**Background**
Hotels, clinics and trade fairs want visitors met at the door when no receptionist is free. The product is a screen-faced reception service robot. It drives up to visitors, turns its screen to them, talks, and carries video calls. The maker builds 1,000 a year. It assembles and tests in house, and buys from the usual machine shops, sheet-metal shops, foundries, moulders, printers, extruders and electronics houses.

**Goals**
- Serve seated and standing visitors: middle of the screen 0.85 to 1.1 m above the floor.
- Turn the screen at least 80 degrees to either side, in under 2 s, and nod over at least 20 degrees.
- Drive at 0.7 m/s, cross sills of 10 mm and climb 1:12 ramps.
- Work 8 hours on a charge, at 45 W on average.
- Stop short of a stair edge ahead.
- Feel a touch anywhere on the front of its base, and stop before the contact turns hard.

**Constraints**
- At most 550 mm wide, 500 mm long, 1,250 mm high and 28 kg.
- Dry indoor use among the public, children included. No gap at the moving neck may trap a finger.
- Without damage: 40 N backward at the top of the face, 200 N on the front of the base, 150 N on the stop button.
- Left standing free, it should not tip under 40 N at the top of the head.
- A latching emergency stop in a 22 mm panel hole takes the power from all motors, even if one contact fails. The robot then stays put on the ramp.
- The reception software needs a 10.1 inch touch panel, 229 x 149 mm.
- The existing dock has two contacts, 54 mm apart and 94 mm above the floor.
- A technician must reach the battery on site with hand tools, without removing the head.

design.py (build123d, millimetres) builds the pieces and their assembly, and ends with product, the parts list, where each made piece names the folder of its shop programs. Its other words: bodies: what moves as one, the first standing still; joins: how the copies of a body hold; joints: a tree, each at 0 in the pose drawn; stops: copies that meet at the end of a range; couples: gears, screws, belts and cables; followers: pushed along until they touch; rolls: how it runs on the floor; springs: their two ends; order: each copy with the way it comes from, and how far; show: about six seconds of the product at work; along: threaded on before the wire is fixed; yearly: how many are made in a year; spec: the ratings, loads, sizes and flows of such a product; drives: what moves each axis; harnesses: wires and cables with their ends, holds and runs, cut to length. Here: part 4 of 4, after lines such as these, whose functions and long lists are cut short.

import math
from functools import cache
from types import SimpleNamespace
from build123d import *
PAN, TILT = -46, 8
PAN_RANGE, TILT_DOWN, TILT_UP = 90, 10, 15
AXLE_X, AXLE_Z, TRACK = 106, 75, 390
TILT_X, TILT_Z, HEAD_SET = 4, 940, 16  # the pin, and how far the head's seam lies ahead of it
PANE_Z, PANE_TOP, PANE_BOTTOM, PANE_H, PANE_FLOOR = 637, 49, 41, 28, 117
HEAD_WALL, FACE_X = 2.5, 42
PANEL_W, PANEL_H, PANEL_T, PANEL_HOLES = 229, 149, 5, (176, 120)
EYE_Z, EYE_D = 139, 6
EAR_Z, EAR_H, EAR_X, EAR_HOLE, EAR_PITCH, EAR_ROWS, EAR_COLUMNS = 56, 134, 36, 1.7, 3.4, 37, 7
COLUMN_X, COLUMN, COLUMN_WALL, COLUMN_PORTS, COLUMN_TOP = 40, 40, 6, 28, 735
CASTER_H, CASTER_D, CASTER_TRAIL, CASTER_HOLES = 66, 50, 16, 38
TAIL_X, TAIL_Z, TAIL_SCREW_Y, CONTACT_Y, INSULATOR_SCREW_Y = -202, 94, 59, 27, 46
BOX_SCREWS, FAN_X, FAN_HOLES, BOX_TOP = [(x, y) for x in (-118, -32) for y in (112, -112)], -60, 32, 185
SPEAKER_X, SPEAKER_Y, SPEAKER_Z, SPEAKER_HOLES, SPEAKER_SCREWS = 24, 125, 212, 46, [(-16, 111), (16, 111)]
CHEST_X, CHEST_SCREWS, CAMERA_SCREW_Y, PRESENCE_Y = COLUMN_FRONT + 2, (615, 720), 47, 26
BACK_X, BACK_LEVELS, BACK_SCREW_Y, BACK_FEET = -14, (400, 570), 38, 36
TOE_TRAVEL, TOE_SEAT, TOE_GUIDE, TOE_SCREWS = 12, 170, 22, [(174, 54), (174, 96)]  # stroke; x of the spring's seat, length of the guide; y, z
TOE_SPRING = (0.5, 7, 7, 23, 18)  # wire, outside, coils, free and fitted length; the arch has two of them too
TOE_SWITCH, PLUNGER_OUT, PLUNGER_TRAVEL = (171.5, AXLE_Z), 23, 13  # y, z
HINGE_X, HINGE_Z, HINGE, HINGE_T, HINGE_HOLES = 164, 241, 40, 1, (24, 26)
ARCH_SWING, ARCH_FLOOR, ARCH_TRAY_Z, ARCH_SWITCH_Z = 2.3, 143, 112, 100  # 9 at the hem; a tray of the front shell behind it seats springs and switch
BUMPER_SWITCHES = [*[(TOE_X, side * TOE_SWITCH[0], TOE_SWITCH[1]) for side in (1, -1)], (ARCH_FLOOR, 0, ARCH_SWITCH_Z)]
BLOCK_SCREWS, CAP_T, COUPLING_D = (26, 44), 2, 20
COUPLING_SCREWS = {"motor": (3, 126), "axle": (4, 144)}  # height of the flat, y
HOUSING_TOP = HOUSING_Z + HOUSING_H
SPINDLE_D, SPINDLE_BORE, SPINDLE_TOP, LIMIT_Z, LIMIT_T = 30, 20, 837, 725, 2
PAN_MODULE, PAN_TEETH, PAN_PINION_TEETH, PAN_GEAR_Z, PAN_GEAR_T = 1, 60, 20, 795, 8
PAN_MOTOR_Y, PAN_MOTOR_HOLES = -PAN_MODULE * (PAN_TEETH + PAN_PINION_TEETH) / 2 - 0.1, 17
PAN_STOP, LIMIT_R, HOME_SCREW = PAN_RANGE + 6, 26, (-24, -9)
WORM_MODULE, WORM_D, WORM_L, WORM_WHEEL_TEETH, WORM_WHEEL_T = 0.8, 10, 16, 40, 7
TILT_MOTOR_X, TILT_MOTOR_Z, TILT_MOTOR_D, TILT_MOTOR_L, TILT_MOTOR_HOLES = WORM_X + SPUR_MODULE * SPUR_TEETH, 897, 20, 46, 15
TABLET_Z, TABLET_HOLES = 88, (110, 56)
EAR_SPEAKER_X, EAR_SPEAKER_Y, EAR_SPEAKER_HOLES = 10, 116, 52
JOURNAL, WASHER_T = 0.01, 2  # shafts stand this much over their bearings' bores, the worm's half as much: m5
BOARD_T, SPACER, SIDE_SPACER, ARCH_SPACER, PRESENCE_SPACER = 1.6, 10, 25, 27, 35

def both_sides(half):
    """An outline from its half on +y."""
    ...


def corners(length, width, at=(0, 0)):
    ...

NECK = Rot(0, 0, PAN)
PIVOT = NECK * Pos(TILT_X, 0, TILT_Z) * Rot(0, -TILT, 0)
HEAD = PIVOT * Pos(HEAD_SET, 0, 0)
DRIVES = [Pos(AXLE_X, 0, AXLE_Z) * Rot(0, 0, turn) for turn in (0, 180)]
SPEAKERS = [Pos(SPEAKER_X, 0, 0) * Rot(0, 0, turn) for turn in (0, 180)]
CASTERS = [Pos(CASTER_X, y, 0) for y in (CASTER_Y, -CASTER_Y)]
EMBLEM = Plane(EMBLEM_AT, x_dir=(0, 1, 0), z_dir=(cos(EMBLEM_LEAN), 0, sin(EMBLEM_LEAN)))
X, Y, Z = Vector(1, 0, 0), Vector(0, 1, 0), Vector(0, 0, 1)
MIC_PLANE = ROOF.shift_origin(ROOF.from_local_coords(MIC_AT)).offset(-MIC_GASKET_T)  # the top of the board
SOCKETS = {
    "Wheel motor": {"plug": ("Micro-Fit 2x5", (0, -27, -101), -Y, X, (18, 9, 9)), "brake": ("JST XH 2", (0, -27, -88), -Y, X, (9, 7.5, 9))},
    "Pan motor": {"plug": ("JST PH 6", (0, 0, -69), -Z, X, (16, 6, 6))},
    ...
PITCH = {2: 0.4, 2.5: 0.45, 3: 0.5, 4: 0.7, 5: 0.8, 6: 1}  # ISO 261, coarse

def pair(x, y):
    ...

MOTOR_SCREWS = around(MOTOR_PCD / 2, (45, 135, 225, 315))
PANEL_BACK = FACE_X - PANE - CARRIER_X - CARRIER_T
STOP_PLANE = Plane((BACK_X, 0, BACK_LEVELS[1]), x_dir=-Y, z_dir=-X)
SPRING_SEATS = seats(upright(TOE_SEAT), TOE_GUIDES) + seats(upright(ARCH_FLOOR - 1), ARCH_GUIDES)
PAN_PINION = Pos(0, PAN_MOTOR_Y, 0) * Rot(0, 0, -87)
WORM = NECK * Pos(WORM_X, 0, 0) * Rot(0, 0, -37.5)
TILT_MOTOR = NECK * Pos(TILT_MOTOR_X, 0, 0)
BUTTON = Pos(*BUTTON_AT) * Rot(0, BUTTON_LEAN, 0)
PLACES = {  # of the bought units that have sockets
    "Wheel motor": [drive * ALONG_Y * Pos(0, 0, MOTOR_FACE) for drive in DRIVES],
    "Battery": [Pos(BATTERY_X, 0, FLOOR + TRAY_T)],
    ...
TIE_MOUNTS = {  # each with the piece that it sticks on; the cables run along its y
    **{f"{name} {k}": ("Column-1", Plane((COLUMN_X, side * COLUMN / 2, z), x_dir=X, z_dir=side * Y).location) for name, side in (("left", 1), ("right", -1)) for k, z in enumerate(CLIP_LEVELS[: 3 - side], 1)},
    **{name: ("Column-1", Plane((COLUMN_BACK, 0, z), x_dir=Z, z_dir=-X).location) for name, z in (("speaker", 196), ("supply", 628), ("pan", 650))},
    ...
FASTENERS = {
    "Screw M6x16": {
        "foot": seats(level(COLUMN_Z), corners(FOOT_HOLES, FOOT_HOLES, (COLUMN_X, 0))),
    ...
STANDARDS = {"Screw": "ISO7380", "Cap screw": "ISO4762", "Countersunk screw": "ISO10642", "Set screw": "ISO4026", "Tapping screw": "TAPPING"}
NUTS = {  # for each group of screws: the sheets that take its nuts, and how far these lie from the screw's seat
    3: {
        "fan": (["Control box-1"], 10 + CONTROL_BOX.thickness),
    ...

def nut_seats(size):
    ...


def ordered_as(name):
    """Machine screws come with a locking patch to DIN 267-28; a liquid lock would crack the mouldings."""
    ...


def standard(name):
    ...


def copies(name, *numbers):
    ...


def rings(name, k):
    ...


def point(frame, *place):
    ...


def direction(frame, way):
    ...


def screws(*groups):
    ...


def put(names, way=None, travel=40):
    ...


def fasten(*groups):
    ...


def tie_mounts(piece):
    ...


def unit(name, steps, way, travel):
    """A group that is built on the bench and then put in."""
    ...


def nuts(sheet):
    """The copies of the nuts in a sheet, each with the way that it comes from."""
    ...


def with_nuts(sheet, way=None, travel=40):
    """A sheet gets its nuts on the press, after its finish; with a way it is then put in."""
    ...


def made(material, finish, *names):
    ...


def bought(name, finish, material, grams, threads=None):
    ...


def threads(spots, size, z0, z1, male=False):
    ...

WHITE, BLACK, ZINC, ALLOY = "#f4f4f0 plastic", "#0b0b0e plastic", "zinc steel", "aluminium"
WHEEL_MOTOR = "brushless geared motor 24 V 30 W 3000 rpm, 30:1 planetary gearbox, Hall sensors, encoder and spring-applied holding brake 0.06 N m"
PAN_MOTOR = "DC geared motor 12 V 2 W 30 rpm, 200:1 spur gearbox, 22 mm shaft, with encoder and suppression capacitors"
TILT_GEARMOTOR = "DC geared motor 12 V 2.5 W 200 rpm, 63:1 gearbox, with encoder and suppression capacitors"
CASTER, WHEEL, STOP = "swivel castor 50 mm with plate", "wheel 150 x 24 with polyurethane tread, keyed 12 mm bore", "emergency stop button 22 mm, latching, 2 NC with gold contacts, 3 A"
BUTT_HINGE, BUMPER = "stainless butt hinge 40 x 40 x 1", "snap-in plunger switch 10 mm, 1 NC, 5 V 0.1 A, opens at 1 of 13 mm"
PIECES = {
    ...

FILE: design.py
    **made("aluminium 5052-H32", ALLOY, "Chest bracket", "Screen carrier", "Rating plate"),
    **made("aluminium 6061-T6", ALLOY, "Deck", "Column foot", "Neck shelf", "Post", "Tail post", "Bearing block", "Neck housing", "Spindle", "Spindle spacer", "Spindle retainer"),
    **made("aluminium 6063-T6", ALLOY, "Column"),
    **made("steel C45", "steel", "Axle", "Worm", "Tilt pin"),
    **made("free-cutting steel 11SMnPb30", "steel", "Axle spacer"),
    **made("brass C360", "brass", "Pan pinion", "Tilt gear", "Charging contact"),
    **made("phosphor bronze", "bronze", "Worm wheel"),
    **made("FR4", "green plastic", "Power board", "Motion board", "Neck board", "Emblem board", "Microphone board"),
    **{ordered_as(name): {"bought": standard(name)} for name in FASTENERS if name.rsplit(" ", 1)[0] in STANDARDS},
    **{f"{name} bearing {ring} ring": {"bought": f"BEARING {size}"} for name, size in (("Axle", 6001), ("Tilt", 6800)) for ring in ("inner", "outer")},
    **{f"Pan bearing {ring} ring": bought("ball bearing 6806-2RS, 30 x 42 x 7", "steel", "steel", grams) for ring, grams in (("inner", 10), ("outer", 15))},
    **{f"Worm bearing {ring} ring": bought("ball bearing 694-ZZ, 4 x 11 x 4", "steel", "steel", grams) for ring, grams in (("inner", 0.6), ("outer", 1.2))},
    "Pan tolerance ring": bought("light tolerance ring 30 x 32 x 6, slips at 1.7 N m", "steel", "stainless steel", 1),
    "Tilt tolerance ring": bought("tolerance ring 10 x 11.5 x 12, slips at 2.3 N m", "steel", "stainless steel", 0.7),
    **{f"Shoulder screw 4x{h}": bought(f"shoulder screw 4 x {h}, M3, nylon patch", "steel", "stainless steel", 1 + h / 10, threads([(0, 0)], 3, -h, -h - 5, True)) for h in (40, 20)},
    "Insert": {"bought": "INSERT M3x5.7"},
    **{f"{name} hinge leaf": bought(BUTT_HINGE, "steel", "stainless steel", 8) for name in ("Upper", "Lower")},
    **{f"Spacer M3x{h}": bought(f"hexagon spacer M3 x {h}, male-female", "brass", "brass", h / 5, threads([(0, 0)], 3, 0, -5, True) + threads([(0, 0)], 3, h, h - 7)) for h in (SPACER, SIDE_SPACER, ARCH_SPACER, PRESENCE_SPACER)},
    **{f"Clinch nut M{size}": {"bought": f"CLINCH M{size}"} for size in NUTS},
    "Washer": bought("shaft end washer 4.3 x 16 x 2", ZINC, "steel", 3),
    "Key": bought("parallel key DIN 6885 A 4 x 4 x 16", "steel", "steel", 2),
    "Wheel motor": bought(WHEEL_MOTOR, "black paint", "steel", 920, threads(MOTOR_SCREWS, 4, 0, -8.8)),
    "Wheel motor shaft": bought(WHEEL_MOTOR, "steel", "steel", 11),
    "Pan motor": bought(PAN_MOTOR, "steel", "steel", 105, threads(pair(PAN_MOTOR_HOLES / 2, 0), 3, 0, -6.6)),
    "Pan motor shaft": bought(PAN_MOTOR, "steel", "steel", 4),
    "Tilt motor": bought(TILT_GEARMOTOR, "steel", "steel", 48, threads(both_sides([(0, TILT_MOTOR_HOLES / 2)]), 2.5, 0, -5.5)),
    "Tilt motor shaft": bought(TILT_GEARMOTOR, "steel", "steel", 3),
    "Coupling": bought("jaw coupling 20 x 25, bores 8 and 10, 5 N m", ALLOY, "aluminium", 17, [{"male": False, "d": 4, "pitch": PITCH[4], "from": [COUPLING_D / 2, 0, y], "to": [r + 1, 0, y]} for r, y in COUPLING_SCREWS.values()]),
    "Wheel": bought(WHEEL, ALLOY, "aluminium", 250),
    "Tyre": bought(WHEEL, "dark grey rubber", "polyurethane", 150),
    "Caster plate": bought(CASTER, ZINC, "steel", 60),
    "Caster fork": bought(CASTER, ZINC, "steel", 65),
    "Caster wheel": bought(CASTER, "dark grey plastic", "polyurethane", 40),
    "Bumper switch": bought(BUMPER, "black plastic", "PA6", 2),
    "Bumper plunger": bought(BUMPER, "white plastic", "PA6", 0.6),
    "Battery": bought("LiFePO4 battery 25.6 V 15 Ah with protection board and thermistor", "#2a5caa plastic", "ABS", 3600),
    "Main switch": bought("snap-in rocker switch 24 V 16 A", "black plastic", "PA6", 5),
    "Wake button": bought("snap-in push button 12 mm, 24 V 0.1 A", "light grey plastic", "PA6", 4),
    "Stop switch": bought(STOP, "yellow plastic", "PA6", 28, threads([(0, 0)], 22, 0, -10, True)),
    "Emergency stop button": bought(STOP, "red plastic", "PA6", 8),
    "Stop switch nut": bought("panel nut M22 x 1", "black plastic", "PA6", 2, threads([(0, 0)], 22, 0, -5)),
    "Fan": bought("fan 40 x 10, 12 V 1 W", "black plastic", "PBT", 16),
    "Floor sensor": bought("infrared time-of-flight cliff sensor 5 V, 30 to 600 mm, 50 Hz", "black plastic", "ABS", 5),
    "Front floor sensor": bought("infrared time-of-flight cliff sensor 5 V with lens tube, 30 to 600 mm, 100 Hz", "black plastic", "ABS", 6),
    "Dock receiver": bought("infrared docking receiver 5 V", "black plastic", "ABS", 5),
    "Ultrasonic sensor": bought("ultrasonic range sensor 5 V 40 kHz, two transducers", "black plastic", "FR4", 10),
    "Side sonar": bought("ultrasonic range sensor 5 V 40 kHz, one transducer, one signal wire", "black plastic", "FR4", 6),
    "Presence sensor": bought("near-infrared reflective presence sensor 5 V", "black plastic", "FR4", 8),
    "Depth camera": bought("structured-light depth camera, USB 5 V 2.5 W", "#3a3d42 plastic", "aluminium", 240, threads(pair(CAMERA_SCREW_Y, 0), 3, 0, 6)),
    "Navigation computer": bought("fanless navigation computer 12 V 15 W with audio amplifier", "dark grey paint", "aluminium", 620),
    "Loudspeaker": bought("loudspeaker 56 mm, 4 ohm 5 W", "black paint", "steel", 140),
    "Head speaker": bought("loudspeaker 42 x 18, 8 ohm 1 W", "black plastic", "ABS", 12),
    "Home switch": bought("inductive home switch 5 V", "black plastic", "PBT", 4),
    "Touch panel": bought("10.1 inch touch display 1280 x 800, 3 W", "#96ebe8 plastic", "glass", 290, threads(corners(*PANEL_HOLES), 3, -PANEL_BACK, 6 - PANEL_BACK)),
    "Cover glass": bought("toughened cover glass 246 x 183 x 1", "clear", "glass", 112),
    "Face camera": bought("camera module 5 MP", "#23262e plastic", "PC", 2),
    "Tablet board": bought("Android computer module 12 V 6 W with Wi-Fi and accelerometer", "green plastic", "FR4", 75),
    "Tie mount": bought("self-adhesive cable tie mount 19 x 19", "white plastic", "PA6", 1),
}

LEFT, AHEAD = (Vector(direction(HEAD, way)) for way in (Y, X))  # as the head sees them
SIDES = {"left": 1, "right": 2}
BUMPERS = {"left": ("left toe", "Left toe cap-1", TOE_TRAVEL), "right": ("right toe", "Right toe cap-1", TOE_TRAVEL), "middle": ("arch", "Arch window-1", ARCH_SWING)}  # body, piece, stroke
BODIES = {
    "base": ["Base plate-1"],
    **{f"{side} wheel": [f"{name}-{k}" for name in ("Axle", "Wheel", "Tyre", "Key", "Washer", "Coupling", "Wheel motor shaft", "Axle spacer")] + copies("Axle bearing inner ring", 2 * k - 1, 2 * k) + [screws("wheels")[k - 1], *screws(f"motor hub {k}", f"axle hub {k}")] for side, k in SIDES.items()},
    **{f"{side} caster {part}": [f"Caster {part}-{k}"] for side, k in SIDES.items() for part in ("fork", "wheel")},
    **{f"{side} plunger": [f"Bumper plunger-{k}"] for k, side in enumerate(BUMPERS, 1)},
    **{f"{side} toe": [f"{side.title()} toe cap-1", *copies("Insert", 2 * k - 1, 2 * k), *screws("toes")[2 * k - 2 : 2 * k]] for side, k in SIDES.items()},
    "arch": ["Arch window-1", "Lower hinge leaf-1", *copies("Insert", 5, 6), *screws("arch", "lower leaf")],
    "neck": [
        *[f"{name}-1" for name in ("Spindle", "Spindle spacer", "Spindle retainer", "Limit plate", "Pan gear", "Pan tolerance ring", "Left yoke half", "Right yoke half", "Tilt motor", "Tilt motor plate", "Neck cover")],
        *[copy for name in ("Pan bearing inner ring", "Worm bearing outer ring", "Tilt bearing outer ring") for copy in copies(name, 1, 2)],
        *copies("Tie mount", len(TIE_MOUNTS) - 1),
        *screws("limit", "tilt motor", "spindle", "yoke clamp", "yoke", "neck cover"),
    ],
    "pan pinion": ["Pan pinion-1", "Pan motor shaft-1", *screws("pan pinion")],
    "tilt pinion": ["Tilt gear-1", "Tilt motor shaft-1", *screws("motor gear")],
    "worm": ["Worm-1", "Tilt gear-2", *copies("Worm bearing inner ring", 1, 2), *screws("worm gear")],
    "head": [
        *[f"{name}-1" for name in ("Screen carrier", "Tilt pin", "Tilt tolerance ring", "Worm wheel", "Cover glass", "Head frame", "Head cover", "Left ear grille", "Right ear grille", "Screen bezel", "Touch panel", "Face camera", "Tablet board")],
        *[copy for name in ("Tilt bearing inner ring", "Head arm", "Head speaker") for copy in copies(name, 1, 2)],
        *copies("Washer", 3, 4),
        *nuts("Screen carrier-1"),
        *copies("Tie mount", len(TIE_MOUNTS)),
        *screws("pin", "arms", "tablet", "tablet spacers", "head speakers", "panel", "carrier", "head"),
    ],
}
JOINS = [  # all that is glued here, but for ear grilles, nape cover and bearings, sticks by double-sided tape
    *[[f"{name}-1", "Front shell-1", "glue"] for name in ("Camera window", "Sensor window", "Emblem", "Microphone gasket")],
    *[[f"{name}-1", "Head frame-1", "glue"] for name in ("Screen bezel", "Left ear grille", "Right ear grille")],
    *[[f"{name}-1", "Screen bezel-1", "glue"] for name in ("Cover glass", "Touch panel", "Face camera")],
    ["Cover glass-1", "Touch panel-1", "glue"],
    ["Microphone board-1", "Microphone gasket-1", "glue"],
    *[[f"{name}-1", "Rear shell-1", "glue"] for name in ("Nape cover", "Rating plate")],
    ["Battery pad-1", "Battery strap-1", "glue"],
    *[[f"Tie mount-{k}", host, "glue"] for k, (host, _) in enumerate(TIE_MOUNTS.values(), 1)],
    *[[f"Clinch nut M{size}-{k}", sheet, "press"] for size in NUTS for k, (sheet, _) in enumerate(nut_seats(size), 1)],  # the sheet flows into a groove of the nut
    *[[switch, "Front shell-1", "snap"] for switch in ("Wake button-1", *copies("Bumper switch", 1, 2, 3))],
    *[[insert, piece, "press"] for k, (_, piece, _) in enumerate(BUMPERS.values(), 1) for insert in copies("Insert", 2 * k - 1, 2 * k)],  # pressed in hot
    ["Main switch-1", "Contact insulator-1", "snap"],
    *[[f"Axle bearing inner ring-{k}", f"Axle-{(k + 1) // 2}", "press"] for k in (1, 2, 3, 4)],
    *[[f"{name}-{k}", f"{seat}-1", "press"] for k in (1, 2) for name, seat in (("Pan bearing inner ring", "Spindle"), ("Worm bearing inner ring", "Worm"), ("Tilt bearing inner ring", "Tilt pin"))],
    *[[f"{axis} tolerance ring-1", f"{seat}-1", "press"] for axis, pair_of in (("Pan", ("Spindle", "Pan gear")), ("Tilt", ("Tilt pin", "Worm wheel"))) for seat in pair_of],
    *[[ring, "Neck housing-1", "glue"] for ring in copies("Pan bearing outer ring", 1, 2)],  # retaining compound
]


def hinge(name, on, moves, at, axis, **more):
    return {"name": name, "type": "hinge", "on": on, "moves": moves, "at": list(at), "axis": list(axis), **more}


def slide(name, moves, at, travel):
    return {"name": name, "type": "slide", "on": "base", "moves": moves, "at": list(at), "axis": [-1, 0, 0], "range": [0, travel]}


JOINTS = [
    *[hinge(f"{side} wheel", "base", f"{side} wheel", point(drive, 0, TRACK / 2, 0), Y) for side, drive in zip(SIDES, DRIVES)],
    *[hinge(f"{side} caster swivel", "base", f"{side} caster fork", point(caster, 0, 0, CASTER_H - 8), Z) for side, caster in zip(SIDES, CASTERS)],
    *[hinge(f"{side} caster roll", f"{side} caster fork", f"{side} caster wheel", point(caster, -CASTER_TRAIL, 0, CASTER_D / 2), Y) for side, caster in zip(SIDES, CASTERS)],
    *[slide(f"{side} bumper", f"{side} toe", switch, TOE_TRAVEL) for side, switch in zip(SIDES, BUMPER_SWITCHES)],
    hinge("middle bumper", "base", "arch", (HINGE_X, 0, HINGE_Z), Y, range=[0, ARCH_SWING]),
    *[slide(f"{side} plunger", f"{side} plunger", switch, PLUNGER_TRAVEL) for side, switch in zip(BUMPERS, BUMPER_SWITCHES)],
    hinge("pan", "base", "neck", (0, 0, HOUSING_TOP), Z, range=[-PAN_RANGE - PAN, PAN_RANGE - PAN]),
    hinge("tilt", "neck", "head", point(PIVOT, 0, 0, 0), -LEFT, range=[-TILT_DOWN - TILT, TILT_UP - TILT]),
    hinge("pan pinion", "base", "pan pinion", point(PAN_PINION, 0, 0, HOUSING_TOP), Z),
    hinge("worm", "neck", "worm", point(WORM, 0, 0, TILT_Z), Z),
    hinge("tilt pinion", "neck", "tilt pinion", point(TILT_MOTOR, 0, 0, TILT_MOTOR_Z), Z),
]


def drive_steps(side, k):
    """The bearings are pressed onto the axle by their inner rings, and slide into the block with it."""
    out = Y if side == "left" else -Y
    motor = [put([f"Wheel motor-{k}", f"Wheel motor shaft-{k}"]), put(f"Coupling-{k}", out), *fasten(f"motor hub {k}")]
    axle = [put(f"Axle-{k}"), put(rings("Axle", 2 * k - 1), out, 60), put(f"Axle spacer-{k}", out, 60), put(rings("Axle", 2 * k), out), put(f"Key-{k}", out.cross(Z))]
    return unit(f"{side} drive", [
        put(f"Bearing block-{k}"), *unit(f"{side} motor", motor, -out, 40), *unit(f"{side} axle", axle, out, 60),
        put(f"Bearing cap-{k}", out), put(screws(f"motor {k}"), out, 80), *fasten(f"axle hub {k}"),
    ], Z, 80)


def lookout_steps(k):
    sensor = put(f"Front floor sensor-{k}", direction(PLACES["Front floor sensor"][k - 1], Z))
    return unit(f"lookout {k}", [put(f"Floor sensor bracket-{k}"), sensor, *fasten(f"floor sensor {k}")], X, 40)


def bumper_steps(k, body, piece):
    """A bumper gets its inserts and springs on the bench."""
    return unit(body, [put(piece), *[put(copies(name, 2 * k - 1, 2 * k), -X) for name in ("Insert", "Toe spring")]], X, 70)


NOSE_STEPS = [
    put("Nose bracket-1"), *fasten("arch spacers", "side sonar spacers"), *lookout_steps(1), *lookout_steps(2), *fasten("lookouts"),
    put(["Ultrasonic sensor-2", *copies("Side sonar", 1, 2)], X), *fasten("arch sonar", "side sonars"),
]
CHASSIS_STEPS = [
    *with_nuts("Base plate-1"),
    *[step for side, k in SIDES.items() for step in drive_steps(side, k)],
    put(copies("Anti-tip skid", 1, 2), -Z), *fasten("drives", "skids"),
    *[put(names, way) for k, way in ((1, Y), (2, -Y)) for names in ([f"Wheel-{k}", f"Tyre-{k}"], f"Washer-{k}")],
    *fasten("wheels"),
    *unit("tail", [
        *with_nuts("Caster bridge-1"), put("Tail weight-1", -Z, 50), *fasten("weight"),
        *[put([f"Caster {part}-{k}" for part in ("plate", "fork", "wheel")], -Z, 50) for k in (1, 2)],
        put("Contact insulator-1", X), put(copies("Charging contact", 1, 2), -X), put(copies("Washer", 5, 6), X, 20), put("Main switch-1", -X),
        put(copies("Floor sensor", 1, 2), Z, 80), *fasten("casters", "insulator", "contacts", "floor sensor 3", "floor sensor 4"),
        put(copies("Dock receiver", 1, 2, 3), X), put(copies("Tail post", 1, 2), Z), *fasten("dock", "tail posts"),
    ], Z, 80),
    put(copies("Post", 1, 2, 3, 4), Z, 130), *fasten("bridge", "posts"),
    *with_nuts("Deck-1", Z),
    *tie_mounts("Deck-1"), *fasten("deck", "deck spacers"),
    put(["Power board-1", "Motion board-1"], Z), *fasten("deck boards"),
    *unit("nose", NOSE_STEPS, Z, 40),
    *with_nuts("Speaker bracket-1", Z), *with_nuts("Speaker bracket-2", Z), *fasten("nose", "speaker brackets"),
    put("Loudspeaker-1", Y), put("Loudspeaker-2", -Y), *fasten("loudspeakers"),
]
PAN_STEPS = [
    put("Neck housing-1"),
    *unit("spindle", [put("Spindle-1"), put(rings("Pan", 2), -Z, 70), put("Spindle spacer-1", -Z, 70), put(rings("Pan", 1), -Z)], Z, 70),
    put("Pan motor plate-1", Z, 60), put(["Pan motor-1", "Pan motor shaft-1"], -Z, 80), *fasten("motor plate", "pan motor"),
    put("Pan tolerance ring-1", Z, 50), put("Pan gear-1", Z, 50), put("Pan pinion-1", Z), *fasten("pan pinion"),
]
COLUMN_STEPS = [
    put("Column-1"), put("Neck shelf-1", Z), *fasten("shelf front", "shelf back"),
    *unit("pan unit", PAN_STEPS, Z, 40), *fasten("housing"),
    put("Home switch-1", -Z), put("Spindle retainer-1", -Z), put("Limit plate-1", -Z), *fasten("home", "limit"),
    *tie_mounts("Neck housing-1"), put("Column foot-1", -Z), *fasten("column"),
]
CHEST_STEPS = [
    *with_nuts("Chest bracket-1"), *tie_mounts("Chest bracket-1"), put("Depth camera-1", X), *fasten("camera", "neck board spacers", "emblem spacers", "presence spacers"),
    put("Neck board-1", -X), put("Emblem board-1", EMBLEM.z_dir), put("Presence sensor-1", X), *fasten("neck board", "emblem", "presence"),
]
FRONT_STEPS = [
    put("Front shell-1"), put("Chest shield-1", X, 250), *[put([f"Bumper switch-{k}", f"Bumper plunger-{k}"], X) for k in (1, 2, 3)],
    *[step for k, (body, piece, _) in enumerate(BUMPERS.values(), 1) for step in bumper_steps(k, body, piece)],
    put(["Upper hinge leaf-1", "Lower hinge leaf-1"], -X), *fasten("shield", "upper leaf", "lower leaf"), put(screws("toes", "arch"), -X, 50),
    *unit("microphones", [put("Microphone board-1"), put("Microphone gasket-1", MIC_PLANE.z_dir)], -MIC_PLANE.z_dir, 20),
    put(["Camera window-1", "Sensor window-1", "Emblem-1"], X, 60), put("Wake button-1", direction(BUTTON, Z)),
]
TILT_STEPS = [
    put("Left yoke half-1"), *tie_mounts("Left yoke half-1"),
    *unit("gear train", [
        put("Worm-1"), put(rings("Worm", 1), -Z), put(rings("Worm", 2), Z), put("Tilt gear-2", -Z), *fasten("worm gear"),
        *unit("tilt drive", [put("Tilt motor plate-1"), put(["Tilt motor-1", "Tilt motor shaft-1"], -Z), *fasten("tilt motor"), put("Tilt gear-1", Z), *fasten("motor gear")], direction(NECK, X), 30),
        *unit("tilt shaft", [put("Worm wheel-1"), put("Tilt tolerance ring-1", LEFT), put("Tilt pin-1", LEFT), put(rings("Tilt", 1), LEFT), put(rings("Tilt", 2), -LEFT)], direction(NECK, X), 40),
    ], -LEFT, 40),
    put("Right yoke half-1", -LEFT), *fasten("yoke"),
]
FACE_STEPS = [
    put("Head frame-1"), put(["Left ear grille-1", "Right ear grille-1"], -AHEAD, 60),
    *unit("display", [put("Cover glass-1"), put("Screen bezel-1", -AHEAD), put("Touch panel-1", -AHEAD)], AHEAD, 40), put("Face camera-1", -AHEAD),
    *unit("carrier", [
        *with_nuts("Screen carrier-1"), *tie_mounts("Screen carrier-1"), put("Head speaker-1", LEFT), put("Head speaker-2", -LEFT),
        *fasten("head speakers", "tablet spacers"), put("Tablet board-1", -AHEAD), *fasten("tablet"),
    ], -AHEAD, 60),
    *fasten("panel", "carrier"),
]
ORDER = [
    *CHASSIS_STEPS,
    *unit("column", COLUMN_STEPS, Z, 140), put(screws("foot"), Z, 140),
    *tie_mounts("Column-1"),
    *with_nuts("Belly bracket-1", X), put("Navigation computer-1", X), *unit("chest", CHEST_STEPS, X, 60), *fasten("column front", "sonar spacers"),
    put("Ultrasonic sensor-1", X), *with_nuts("Back bracket-1", -X),
    *unit("stop", [*with_nuts("Back bracket-2"), put(["Stop switch-1", "Emergency stop button-1"], -X), put("Stop switch nut-1", X)], -X, 40), *fasten("sonar", "column back"),
    *unit("control box", [*with_nuts("Control box-1"), *tie_mounts("Control box-1")], Z, 80), put("Fan-1", Z), *fasten("box", "fan"),
    *unit("tilt unit", TILT_STEPS, Z, 70), *fasten("spindle", "yoke clamp"),
    put("Neck cover-1", Z, 150), *fasten("neck cover"),
    put("Head arm-1", LEFT), put("Head arm-2", -LEFT), put("Washer-3", LEFT), put("Washer-4", -LEFT), *fasten("pin"),
    *unit("face", FACE_STEPS, AHEAD, 60), *fasten("arms"),
    put("Head cover-1", -AHEAD, 80), *fasten("head"),
    *unit("battery", [put("Battery tray-1"), put("Battery-1", Z), *unit("strap", [put("Battery strap-1"), put("Battery pad-1", -Z, 90)], Z, 90)], -Y, 330), put(screws("tray"), Z, 20),
    *unit("front", FRONT_STEPS, X, 260), *fasten("front shell"),
    *unit("rear", [put("Rear shell-1"), put("Nape cover-1", -Z, 15), put("Rating plate-1", -X)], -X, 350), *fasten("rear shell", "rump", "shoulders"),
]


# ======== Wiring
# Rails
#   VBAT   25.6 V from the battery, through a 10 A fuse and the gauge's shunt; the dock charges it with 5 A through an ideal diode, so the contacts are dead off the dock
#   +24V   behind the main switch: soft-start transistor, both converters, and through a 1 A fuse and the stop button the relay's and the brakes' coils
#   VM     24 V, 8 A peak, through that transistor and the stop relay: the wheel bridges
#   LOGIC  24 V, 0.5 A fuse, ahead of the relay: the motion board's controller and sensors
#   +12V   converter, 4 A fuse: computer 1.3 A, head 0.8 A, fan 0.1 A, emblem 0.05 A, the neck board's controller and sensors 0.05 A
#   VNECK  12 V from its own converter, 2 A peak, through the stop relay: the pan and tilt bridges
#   +5V    a 1 A module on the motion and on the neck board: encoders, sensors and 3.3 V, which all stay on in a stop
#   GND    meets the frame at one screw of the power board
# Stop: the button has two contacts, and either alone takes the power from all motors and lets the springs apply the wheel brakes.
#   The first feeds the coils of relay and brakes, which the motion controller also switches (ARM, LIFT). The second carries the controller's RUN
#   to the wheels' transistor, the neck's converter and a second brake transistor. A reset, a watchdog or a dead rail drops all three signals.
#   The controller reads both contacts and both motor rails, and stays off if the contacts differ or a rail rises with RUN alone.
#   After a reset on the screen it sets ARM, so the relay closes without current; then RUN, so both rails rise softly; and LIFT only while it drives
# Drivers, inputs and their cables
#   wheel motors, Hall sensors, encoders   two L6234 of 5 A peak, motion board   Wheel motors
#   front floor sensors, bumper switches   motion board                          Nose
#   ultrasonic sensors in the arch         motion board                          Nose
#   rear floor sensors, dock receivers     motion board                          Tail sensors
#   ultrasonic sensor in the chest         motion board                          Signal trunk
#   battery gauge, dock contact, stop      motion board                          Link
#   pan and tilt motors, encoders          two DRV8871, neck board               Pan, Head
#   home switch, presence sensor, button   neck board                            Home, Pan, Wake button
#   the tilt's zero, also after a slip     accelerometer of the tablet board     Head
#   stop button, both contacts             power board                           Power trunk
#   wheel brakes, 0.17 A each              two transistors, power board          Brake
#   fan                                    power board                           Fan
#   depth camera, microphones, speakers    navigation computer                   Camera, Microphones, Signal trunk
#   panel, face camera, head speakers      tablet board                          Panel, Face camera, Left ear, Right ear
LINK = ("PH", "LOGIC SCL GND SDA DOCKED STOP_SENSE RUN RUN_SENSE ARM LIFT NECK_SENSE")
PLUGS = {  # each board's sockets from J1 on, with their nets from pin 1 on
    "Power board": {
        "battery": ("XT30", "GND VBAT"),
        "tail": ("VH", "FUSED +24V CHARGE GND"),
        "motion": ("VH", "GND VM"),
        "trunk": ("Micro-Fit", "+12V +12V VNECK STOP_OUT GND GND GND STOP_BACK"),
        "fan": ("XH", "+12V GND"),
        "brake": ("XH", "STOP_BACK BRAKE STOP_BACK BRAKE"),
        "link": LINK,
        "stop": ("PH", "RUN_OUT RUN_BACK"),
    },
    "Motion board": {
        "supply": ("VH", "GND VM"),
        **{f"{side} motor": ("Micro-Fit", "#U #V #W GND +5V #H1 #H2 #H3 #A #B".replace("#", side[0].upper() + "_")) for side in SIDES},
        "floor": ("PH", "+5V GND FLOOR1 +5V GND FLOOR2 BUMP1 GND BUMP2 GND BUMP3 GND"),
        "sonar": ("PH", "+5V GND PING1 +5V GND PING2 +5V ARCH_TRIGGER ARCH_ECHO GND"),
        "trunk": ("PH", "GND BASE_TX BASE_RX +5V TRIGGER ECHO GND"),
        "tail": ("PH", " ".join(f"+5V GND {signal}" for signal in ("DOCK1", "DOCK2", "DOCK3", "FLOOR3", "FLOOR4"))),
        "link": LINK,
    },
    "Neck board": {
        "supply": ("XH", "+12V VNECK GND GND"),
        "pan": ("PH", "PAN_M1 PAN_M2 +5V GND PAN_A PAN_B"),
        "head": ("PH", "TILT_M1 TILT_M2 +5V GND TILT_A TILT_B HEAD_12V GND"),
        "computer": ("PH", "GND NECK_TX NECK_RX"),
        "home": ("PH", "+5V GND HOME"),
        "presence": ("XH", "+5V GND PRESENCE"),
        "emblem": ("PH", "HEAD_12V EMBLEM_RETURN"),
        "button": ("XH", "WAKE GND"),
    },
    "Emblem board": {"supply": ("PH side", "HEAD_12V EMBLEM_RETURN")},
    "Microphone board": {"computer": ("GH side", "+3V3 GND PDM_CLK GND PDM1 PDM2 PDM3 GND")},
}


def header(board, name, **more):
    return {"board": f"{board} board-1", "ref": f"J{list(PLUGS[board + ' board']).index(name) + 1}", **more}


def nets(board, name):
    return PLUGS[f"{board} board"][name][1].split()


def end(copy, by, at, out, row, frame=Location(), **more):
    return {"on": copy, "by": by, "at": point(frame, *at), "out": direction(frame, out), "row": direction(frame, row), **more}


def socket(bought_unit, name="plug", k=1, **more):
    return end(f"{bought_unit}-{k}", *SOCKETS[bought_unit][name][:4], PLACES[bought_unit][k - 1], **more)


def ties(*names, **more):
    return {name: {"tie": f"Tie mount-{k}", "at": point(place, 0, 0, 8), "along": direction(place, Y), **more} for k, (name, (_, place)) in enumerate(TIE_MOUNTS.items(), 1) if name in names}


def wires(names, a, b, size, colours, amps, first=(1, 1)):
    """Pin to pin, from these first pins on."""
    return [[net, f"{a}.{first[0] + k}", f"{b}.{first[1] + k}", f"{size} {colour}", amps] for k, (net, colour) in enumerate(zip(names, colours.split()))]


def lead(name, after, a, b, way, *pins, cover="twisted"):
    """A harness without branches."""
    return {"name": name, "after": after, "ends": {"a": a, "b": b}, "holds": ties(*way), "runs": [{"via": ["a", *way, "b"], "cover": cover}], "wires": wires(pins[0], "a", "b", *pins[1:])}


def ready_made(name, after, a, b, way, **cable):
    return {"name": name, "after": after, "ends": {"a": a, "b": b}, "runs": [["a", *way, "b"]], "cables": [{"from": "a", "to": "b", **cable}]}


DECK_DONE, COLUMN_DONE, BOX_DONE, NECK_DONE, FACE_DONE, HEAD_DONE, FRONT_DONE = (screws(group)[-1] for group in ("deck boards", "column back", "fan", "spindle", "carrier", "arms", "front shell"))
TAIL_SENSORS = {**{f"dock {k}": ("Dock receiver", k) for k in (1, 2, 3)}, **{f"floor {k}": ("Floor sensor", k - 2) for k in (3, 4)}}
LABEL = {"keyed": "printed sleeve and length"}
HARNESSES = [
    lead("Battery", DECK_DONE, socket("Battery", after=screws("tray")[-1]), header("Power", "battery"), [115, [-80, -150, 88], [-108, -136, 103], "battery", 150, [-136, -76, 106], [-158, -78, 124], [-146, -80, 168]], nets("Power", "battery"), "AWG16 silicone", "black red", 6, cover="braid"),
    lead("Motor supply", DECK_DONE, header("Power", "motion"), header("Motion", "supply"), [140, [-45, -12, 170], [-108, 17, 170]], nets("Power", "motion"), "AWG16 silicone", "black red", 3.2, cover="braid"),

    lead("Link", DECK_DONE, header("Power", "link"), header("Motion", "link"), [175, [-75, -45, 160], [-115, 55, 160]], nets("Power", "link"), "AWG26", "red yellow black green blue violet white grey orange brown pink", 0.1, cover="braid"),
    {
        "name": "Brake",
        "after": COLUMN_DONE,
        "ends": {"board": header("Power", "brake"), **{side: socket("Wheel motor", "brake", k, **LABEL) for side, k in SIDES.items()}},
        "holds": ties("brakes"),
        "runs": [["board", 120, [-30, -52, 164], [8, -57, 138], "brakes"], ["brakes", 150, [70, -48, 136], [90, -10, 132], [104, 22, 130], "left"], ["brakes", 115, [76, -54, 134], [102, -34, 136], "right"]],
        "wires": [wire for side, k in SIDES.items() for wire in wires(nets("Power", "brake"), "board", side, "AWG24", "violet grey", 0.17, (2 * k - 1, 1))],
    },
    {
        "name": "Tail",
        "after": DECK_DONE,
        "ends": {
            "board": header("Power", "tail"),
            "switch": end("Main switch-1", "spade 4.8", (TAIL_X + 20, 0, TAIL_Z), X, Y, pitch=10),
            **{pole: end(screw, "ring M4", (TAIL_X + 6 + WASHER_T, y, TAIL_Z), Z, X) for pole, screw, y in zip(("plus", "minus"), screws("contacts"), (-CONTACT_Y, CONTACT_Y))},
        },
        "holds": {"fork": {"at": [-160, -14, 158], "along": [-0.7, 0.3, -0.6]}},
        "runs": [["board", 58, [-138, -24, 170], "fork"], ["fork", 85, [-160, -4, 130], [-153, 0, 106], "switch"], ["fork", 70, "plus"], ["fork", 85, "minus"]],
        "wires": [*wires(["FUSED", "+24V"], "board", "switch", "AWG16", "red orange", 6), ["CHARGE", "board.3", "plus.1", "AWG16 yellow", 5], ["GND", "board.4", "minus.1", "AWG16 black", 5]],
    },
    {
        "name": "Wheel motors",
        "after": COLUMN_DONE,
        "ends": {key: plug for side, k in SIDES.items() for key, plug in ((f"{side} bridge", header("Motion", f"{side} motor", **LABEL)), (f"{side} motor", socket("Wheel motor", k=k, **LABEL)))},
        "holds": ties("motors"),
        "runs": [
            ["left bridge", 95, [-12, 50, 164], [8, 57, 138], "motors"],
            ["right bridge", 105, [-12, 30, 166], [6, 52, 140], "motors"],
            {"via": ["motors", 125, [75, 54, 138], [100, 30, 146], "left motor"], "cover": "braid"},
            {"via": ["motors", 150, [70, 46, 148], [94, 4, 150], "right motor"], "cover": "braid"},
        ],
        "wires": [
            wire for side in SIDES for wire in (
                *wires(nets("Motion", f"{side} motor"), f"{side} bridge", f"{side} motor", "AWG20", "yellow green blue", 1.6),
                *wires(nets("Motion", f"{side} motor")[3:], f"{side} bridge", f"{side} motor", "AWG26", "black red orange brown violet white grey", 0.05, (4, 4)),
            )
        ],
    },
    {
        "name": "Nose",
        "after": COLUMN_DONE,
        "ends": {
            "floor": header("Motion", "floor"),
            "sonar": header("Motion", "sonar"),
            "middle sonar": socket("Ultrasonic sensor", k=2, **LABEL),
            **{f"{side} {name}": socket(sensor, k=k, **LABEL) for side, k in SIDES.items() for name, sensor in (("sonar", "Side sonar"), ("floor", "Front floor sensor"))},
            **{f"{side} bumper": socket("Bumper switch", k=k) for k, side in enumerate(BUMPERS, 1)},
        },
        "holds": {**ties("nose", "eyes", "left toe", "right toe"), "fork": {"at": [96, -50, 158], "along": [0.7, -0.6, -0.3]}},
        "runs": [
            ["floor", 85, [-10, 74, 152], [10, 82, 134], "nose"],
            ["sonar", 105, [-18, 80, 164], [10, 84, 140], "nose"],
            ["nose", 150, [90, 66, 150], [124, 38, 156], "left sonar"],
            ["nose", 150, [88, 70, 160], [120, 54, 190], "left floor"],
            ["nose", 75, [76, 82, 130], "left toe", 136, [104, 140, 122], [132, 156, 104], [136, 162, 82], "left bumper"],
            ["nose", 125, [66, 70, 156], "eyes", 70, [76, -32, 170], "fork"],
            ["eyes", 120, [84, -22, 182], [112, -4, 188], "middle sonar"],
            {"via": ["eyes", 140, [80, -20, 160], [88, 0, 126], [104, 0, 104], "middle bumper"], "cover": "braid"},
            ["fork", 70, [126, -38, 156], "right sonar"],
            ["fork", 80, [116, -54, 192], "right floor"],
            ["fork", 70, [98, -76, 142], "right toe", 136, [104, -140, 122], [132, -156, 104], [136, -162, 82], "right bumper"],
        ],
        "wires": [
            *wires(nets("Motion", "sonar")[6:], "sonar", "middle sonar", "AWG26", "red yellow blue black", 0.02, (7, 1)),
            *[wire for k, side in enumerate(SIDES) for plug in ("sonar", "floor") for wire in wires(nets("Motion", plug)[3 * k :], plug, f"{side} {plug}", "AWG26", "red black green", 0.03, (3 * k + 1, 1))],
            *[wire for k, side in enumerate(BUMPERS) for wire in wires(nets("Motion", "floor")[2 * k + 6 :], "floor", f"{side} bumper", "AWG26", "white black", 0.01, (2 * k + 7, 1))],
        ],
    },
    {
        "name": "Tail sensors",
        "after": DECK_DONE,
        "ends": {"board": header("Motion", "tail"), **{name: socket(sensor, k=k, **LABEL) for name, (sensor, k) in TAIL_SENSORS.items()}},
        "holds": {**ties("tail", after=BOX_DONE), "fork": {"at": [-160, 18, 152], "along": [-0.3, -0.1, -1]}},
        "runs": [
            ["board", 110, [-100, 72, 168], [-98, 38, 174], "tail", 50, "fork"],
            ["fork", 90, [-154, -12, 126], "dock 1"],
            ["fork", 45, "dock 2"],
            ["fork", 45, "dock 3"],
            ["fork", 90, [-172, 44, 112], "floor 3"],
            ["fork", 120, [-170, -10, 114], [-178, -44, 108], "floor 4"],
        ],
        "wires": [wire for k, name in enumerate(TAIL_SENSORS) for wire in wires(nets("Motion", "tail")[3 * k :], "board", name, "AWG26", "red black yellow", 0.03, (3 * k + 1, 1))],
    },
    {
        "name": "Signal trunk",
        "after": COLUMN_DONE,
        "ends": {
            "board": header("Motion", "trunk"),
            "computer": socket("Navigation computer", "motion"),
            "audio": socket("Navigation computer", "audio", **LABEL),
            "sonar": socket("Ultrasonic sensor", **LABEL),
            **{f"{side} speaker": end(f"Loudspeaker-{k}", "solder", (0, SPEAKER_Y - 26, SPEAKER_Z), -Y, X, SPEAKERS[k - 1], pitch=8) for side, k in SIDES.items()},
        },
        "holds": ties("left 1", "left 2", "speaker"),
        "runs": [
            ["board", 150, [-38, 72, 164], [0, 54, 172], [32, 32, 186], "left 1"],
            ["left speaker", 100, [30, 66, 200], [38, 40, 190], "left 1"],
            ["right speaker", 105, [16, -50, 204], "speaker", 68, [24, 28, 192], "left 1"],
            {"via": ["left 1", 137, "left 2"], "cover": "braid"},
            ["left 2", 95, [58, 36, 392], "computer"],
            ["left 2", 110, [58, 30, 384], [78, 8, 400], "audio"],
            ["left 2", 125, [62, 30, 376], [105, 6, 380], "sonar"],
        ],
        "wires": [
            *wires(nets("Motion", "trunk"), "board", "computer", "AWG26", "black white green", 0.02),
            *wires(nets("Motion", "trunk")[3:], "board", "sonar", "AWG26", "red yellow blue black", 0.02, (4, 1)),
            *[wire for side, k in SIDES.items() for wire in wires([f"SPEAKER{k}+", f"SPEAKER{k}-"], "audio", f"{side} speaker", "AWG24", "brown grey", 1, (2 * k - 1, 1))],
        ],
    },
    {
        "name": "Power trunk",
        "after": COLUMN_DONE,
        "ends": {
            "board": header("Power", "trunk"),
            "computer": socket("Navigation computer", "supply"),
            "run": header("Power", "stop"),
            "stop": end("Stop switch-1", "ferrule", (5, -10, BACK_LEVELS[1]), -Y, X, pitch=4.5),
            "neck": header("Neck", "supply"),
        },
        "holds": ties("right 1", "right 2", "right 3", "right 4", "supply"),
        "runs": [
            {"via": ["board", 115, [-10, -46, 170], [28, -32, 182], "right 1", 137, "right 2", 122, "right 3", 142, "right 4"], "cover": "braid"},
            ["run", 140, [-20, -54, 170], [28, -36, 182], "right 1"],
            ["right 2", 90, [58, -38, 390], "computer"],
            ["right 3", 140, [34, -40, 535], [20, -42, 566], "stop"],
            {"via": ["right 4", 70, [26, -30, 634], "supply", 88, [12, 50, 622], "neck"], "cover": "braid"},
        ],
        "wires": [
            ["+12V", "board.1", "computer.1", "AWG22 yellow", 1.3],
            ["GND", "board.5", "computer.2", "AWG22 black", 1.3],
            *wires(["+12V", "VNECK"], "board", "neck", "AWG22", "yellow orange", 0.9, (2, 1)),
            *wires(["GND", "GND"], "board", "neck", "AWG22", "black black", 0.9, (6, 3)),
            ["STOP_OUT", "board.4", "stop.1", "AWG24 red", 0.4],
            ["STOP_BACK", "board.8", "stop.2", "AWG24 violet", 0.4],
            *wires(nets("Power", "stop"), "run", "stop", "AWG24", "white grey", 0.01, (1, 3)),
        ],
    },
    lead("Fan", BOX_DONE, end("Fan-1", "lead", (FAN_X + 20, -10, BOX_TOP + 5), X, Y), header("Power", "fan"), [135, [-10, -30, 192], [-2, -66, 178], [-18, -72, 164]], nets("Power", "fan"), "AWG22", "red black", 0.1),
    lead("Neck link", COLUMN_DONE, header("Neck", "computer", **LABEL), socket("Navigation computer", "neck", **LABEL), [100, [32, 44, 606], [48, 36, 590], [70, 28, 578]], nets("Neck", "computer"), "AWG26", "black white green", 0.02),
    lead("Home", COLUMN_DONE, header("Neck", "home", **LABEL), end("Home switch-1", "lead", (HOME_SCREW[0], HOME_SCREW[1] + 14, COLUMN_TOP - 3.5), Y, X), [100, [10, 42, 706], [-20, 32, 728]], nets("Neck", "home"), "AWG28", "brown blue black", 0.02),
    lead("Emblem", screws("emblem")[-1], header("Neck", "emblem"), header("Emblem", "supply"), [110, [30, 72, 718], [50, 60, 750]], nets("Neck", "emblem"), "AWG26", "yellow blue", 0.05),
    lead("Wake button", FRONT_DONE, header("Neck", "button"), end("Wake button-1", "lead", (0, 0, -14), -Z, X, BUTTON), [110, [8, 56, 708], [-10, 36, 734], "wake", 104, [-20, 50, 778], [-32, 62, 805]], nets("Neck", "button"), "AWG26", "white black", 0.01),
    lead(
        "Microphones", COLUMN_DONE, header("Microphone", "computer", after=FRONT_DONE), socket("Navigation computer", "microphones"), [110, [-52, -36, 826], [-38, -18, 790], "ring", 148, [-20, -40, 728], [10, -66, 712], [46, -68, 692], "microphones", 128, [54, -70, 604]],
        nets("Microphone", "computer"), "AWG28", "red black white black yellow green blue black", 0.02, cover="braid",
    ),
    ready_made("Camera", COLUMN_DONE, socket("Depth camera"), socket("Navigation computer", "camera"), [80], kind="USB cable", d=3.5, amps=0.5),
    {
        "name": "Pan",
        "after": COLUMN_DONE,
        "ends": {"bridge": header("Neck", "pan"), "input": header("Neck", "presence"), "motor": socket("Pan motor"), "sensor": socket("Presence sensor")},
        "holds": ties("pan"),
        "runs": [["bridge", 105, [16, 64, 652], "pan", 95, [4, -32, 668], "motor"], ["input", 58, [18, 28, 642], "pan", 112, [24, -40, 650], [61, -42, PANE_Z], "sensor"]],
        "wires": [*wires(nets("Neck", "pan"), "bridge", "motor", "AWG26", "red white blue black yellow green", 0.3), *wires(nets("Neck", "presence"), "input", "sensor", "AWG26", "red black yellow", 0.02)],
    },
    {  # it is tied into the open yoke, and threaded down the spindle as the neck goes on
        "name": "Head",
        "after": "@gear train",
        "ends": {
            "board": header("Neck", "head", after=NECK_DONE),
            "computer": socket("Navigation computer", "network", after=NECK_DONE),
            "motor": socket("Tilt motor"),
            "tablet": socket("Tablet board", "body", after=HEAD_DONE),
        },
        "holds": {**ties("neck", "network", after=NECK_DONE), **ties("yoke"), **ties("head", after=HEAD_DONE)},
        "runs": [
            ["board", 115, [22, 68, 676], [4, 24, 662], "neck"],
            ["computer", 76, "network", 130, [26, -56, 636], [-4, -26, 654], "neck"],
            {"via": ["neck", 181, [1, 0, 720], [0, 0, 805], point(NECK, 3, 3, SPINDLE_TOP), "yoke", 133, point(NECK, 13, 8, 885), point(NECK, 10, 18, 917), point(PIVOT, 14, 42, -19), "head"], "cover": "braid"},
            ["yoke", 50, point(NECK, 1, 2, 832), "motor"],
            ["head", 45, "tablet"],
        ],
        "wires": [
            *wires(nets("Neck", "head"), "board", "motor", "AWG28 flex", "red white blue black yellow green", 0.3),
            *wires(["HEAD_12V", "GND"], "board", "tablet", "AWG26 flex", "orange black", 0.8, (7, 1)),
        ],
        "cables": [{
            "kind": "4x0.08 twisted-pair robot cable", "d": 2.4, "from": "computer", "to": "tablet",
            "cores": [[net, str(k), str(k + 2), colour, 0.02] for k, (net, colour) in enumerate((("TD+", "yellow"), ("TD-", "orange"), ("RD+", "white"), ("RD-", "blue")), 1)],
        }],
    },
    ready_made("Panel", FACE_DONE, socket("Tablet board", "panel"), socket("Touch panel"), [90, point(HEAD, -14, -53, TABLET_Z)], kind="LVDS cable", d=3.5, amps=0.6),
    ready_made("Face camera", FACE_DONE, socket("Tablet board", "camera"), socket("Face camera"), [30], kind="FFC 24-way 0.5 pitch", amps=0.2),
    *[
        lead(f"{side.title()} ear", screws("tablet")[-1], socket("Tablet board", side), end(f"Head speaker-{k}", "solder", (EAR_SPEAKER_X, way * (EAR_SPEAKER_Y - 6), EAR_Z), -way * Y, Z, HEAD, pitch=6), [55], [f"EAR{k}+", f"EAR{k}-"], "AWG28", "red black", 0.35)
        for (side, k), way in zip(SIDES.items(), (1, -1))
    ],
]

product = {
    "name": "AMY A1 screen-faced reception service robot",
    "yearly": 1000,
    "pieces": PIECES,
    "bodies": BODIES,
    "joins": JOINS,
    "joints": JOINTS,
    "stops": [
        {"joint": f"{side} bumper", "at": at, "between": [copy, "Front shell-1"]}
        for (side, (_, piece, stroke)), screw in zip(BUMPERS.items(), screws("toes", "arch")[::2]) for at, copy in ((0, screw), (stroke, piece))
    ],
    "followers": [{"joint": f"{side} plunger", "between": [f"Bumper plunger-{k}", BUMPERS[side][1]], "toward": -1} for k, side in enumerate(BUMPERS, 1)],
    "springs": [
        {"copy": f"Toe spring-{k + 1}", "from": ["base", point(seat, 0, 0, 0)], "to": [[*BUMPERS.values()][k // 2][0], point(seat, 0, 0, TOE_SPRING[4])]}
        for k, seat in enumerate(SPRING_SEATS)
    ],
    "couples": [
        {"follows": "pan pinion", "drive": "pan", "ratio": -PAN_TEETH / PAN_PINION_TEETH, "between": ["Pan pinion-1", "Pan gear-1"]},
        {"follows": "worm", "drive": "tilt", "ratio": WORM_WHEEL_TEETH, "between": ["Worm-1", "Worm wheel-1"]},
        {"follows": "tilt pinion", "drive": "worm", "ratio": -1, "between": ["Tilt gear-1", "Tilt gear-2"]},
    ],
    "drives": [
        *[{"joint": f"{side} wheel", "by": [f"Wheel motor-{k}", f"Wheel motor shaft-{k}"], "rated": 2, "peak": 5, "speed": 600, "brake": True} for side, k in SIDES.items()],
        {"joint": "pan", "by": ["Pan motor-1", "Pan motor shaft-1"], "rated": 0.6, "peak": 1.5, "speed": 60},
        {"joint": "tilt", "by": ["Tilt motor-1", "Tilt motor shaft-1"], "rated": 1, "peak": 2, "speed": 30},
    ],
    "rolls": {"along": [1, 0, 0], "wheels": [[f"{side} {joint}", f"{tyre}-{k}"] for joint, tyre in (("wheel", "Tyre"), ("caster roll", "Caster wheel")) for side, k in SIDES.items()]},
    "order": ORDER,
    "harnesses": HARNESSES,
    "show": [
        {"move": {"pan": -PAN, "tilt": -TILT}, "seconds": 0.8},
        {"move": {"roll": 500}, "seconds": 1.6},
        {"move": {"pan": 50 - PAN, "tilt": TILT_UP - TILT}, "seconds": 0.9},
        {"move": {"tilt": -TILT_DOWN - TILT}, "seconds": 0.9},
        {"move": {"tilt": 0}, "seconds": 0.7},
        {"move": {"pan": 0, "roll": 0}, "seconds": 1.8},
    ],
    "spec": {
        "grams": 22000,
        "volts": 24,
        "watts": 45,
        "run_hours": 8,
        "loads": [
            {"on": "Head frame-1", "newtons": 40, "way": list(-AHEAD), "at": point(HEAD, FACE_X - 2, 0, EYE_Z + 14)},  # with the trunk steadied; standing free it tips at 30 N backward or sideways, and at 26 N forward over its skids
            {"on": "Left toe cap-1", "newtons": 200, "way": [-1, 0, 0], "at": [204, TRACK / 2, AXLE_Z]},
            {"on": "Arch window-1", "newtons": 200, "way": [-1, 0, 0], "at": [179, 0, 50]},
            {"on": "Emergency stop button-1", "newtons": 150, "way": [1, 0, 0], "at": point(STOP_PLANE.location, 0, 0, 26)},
        ],
    },
}
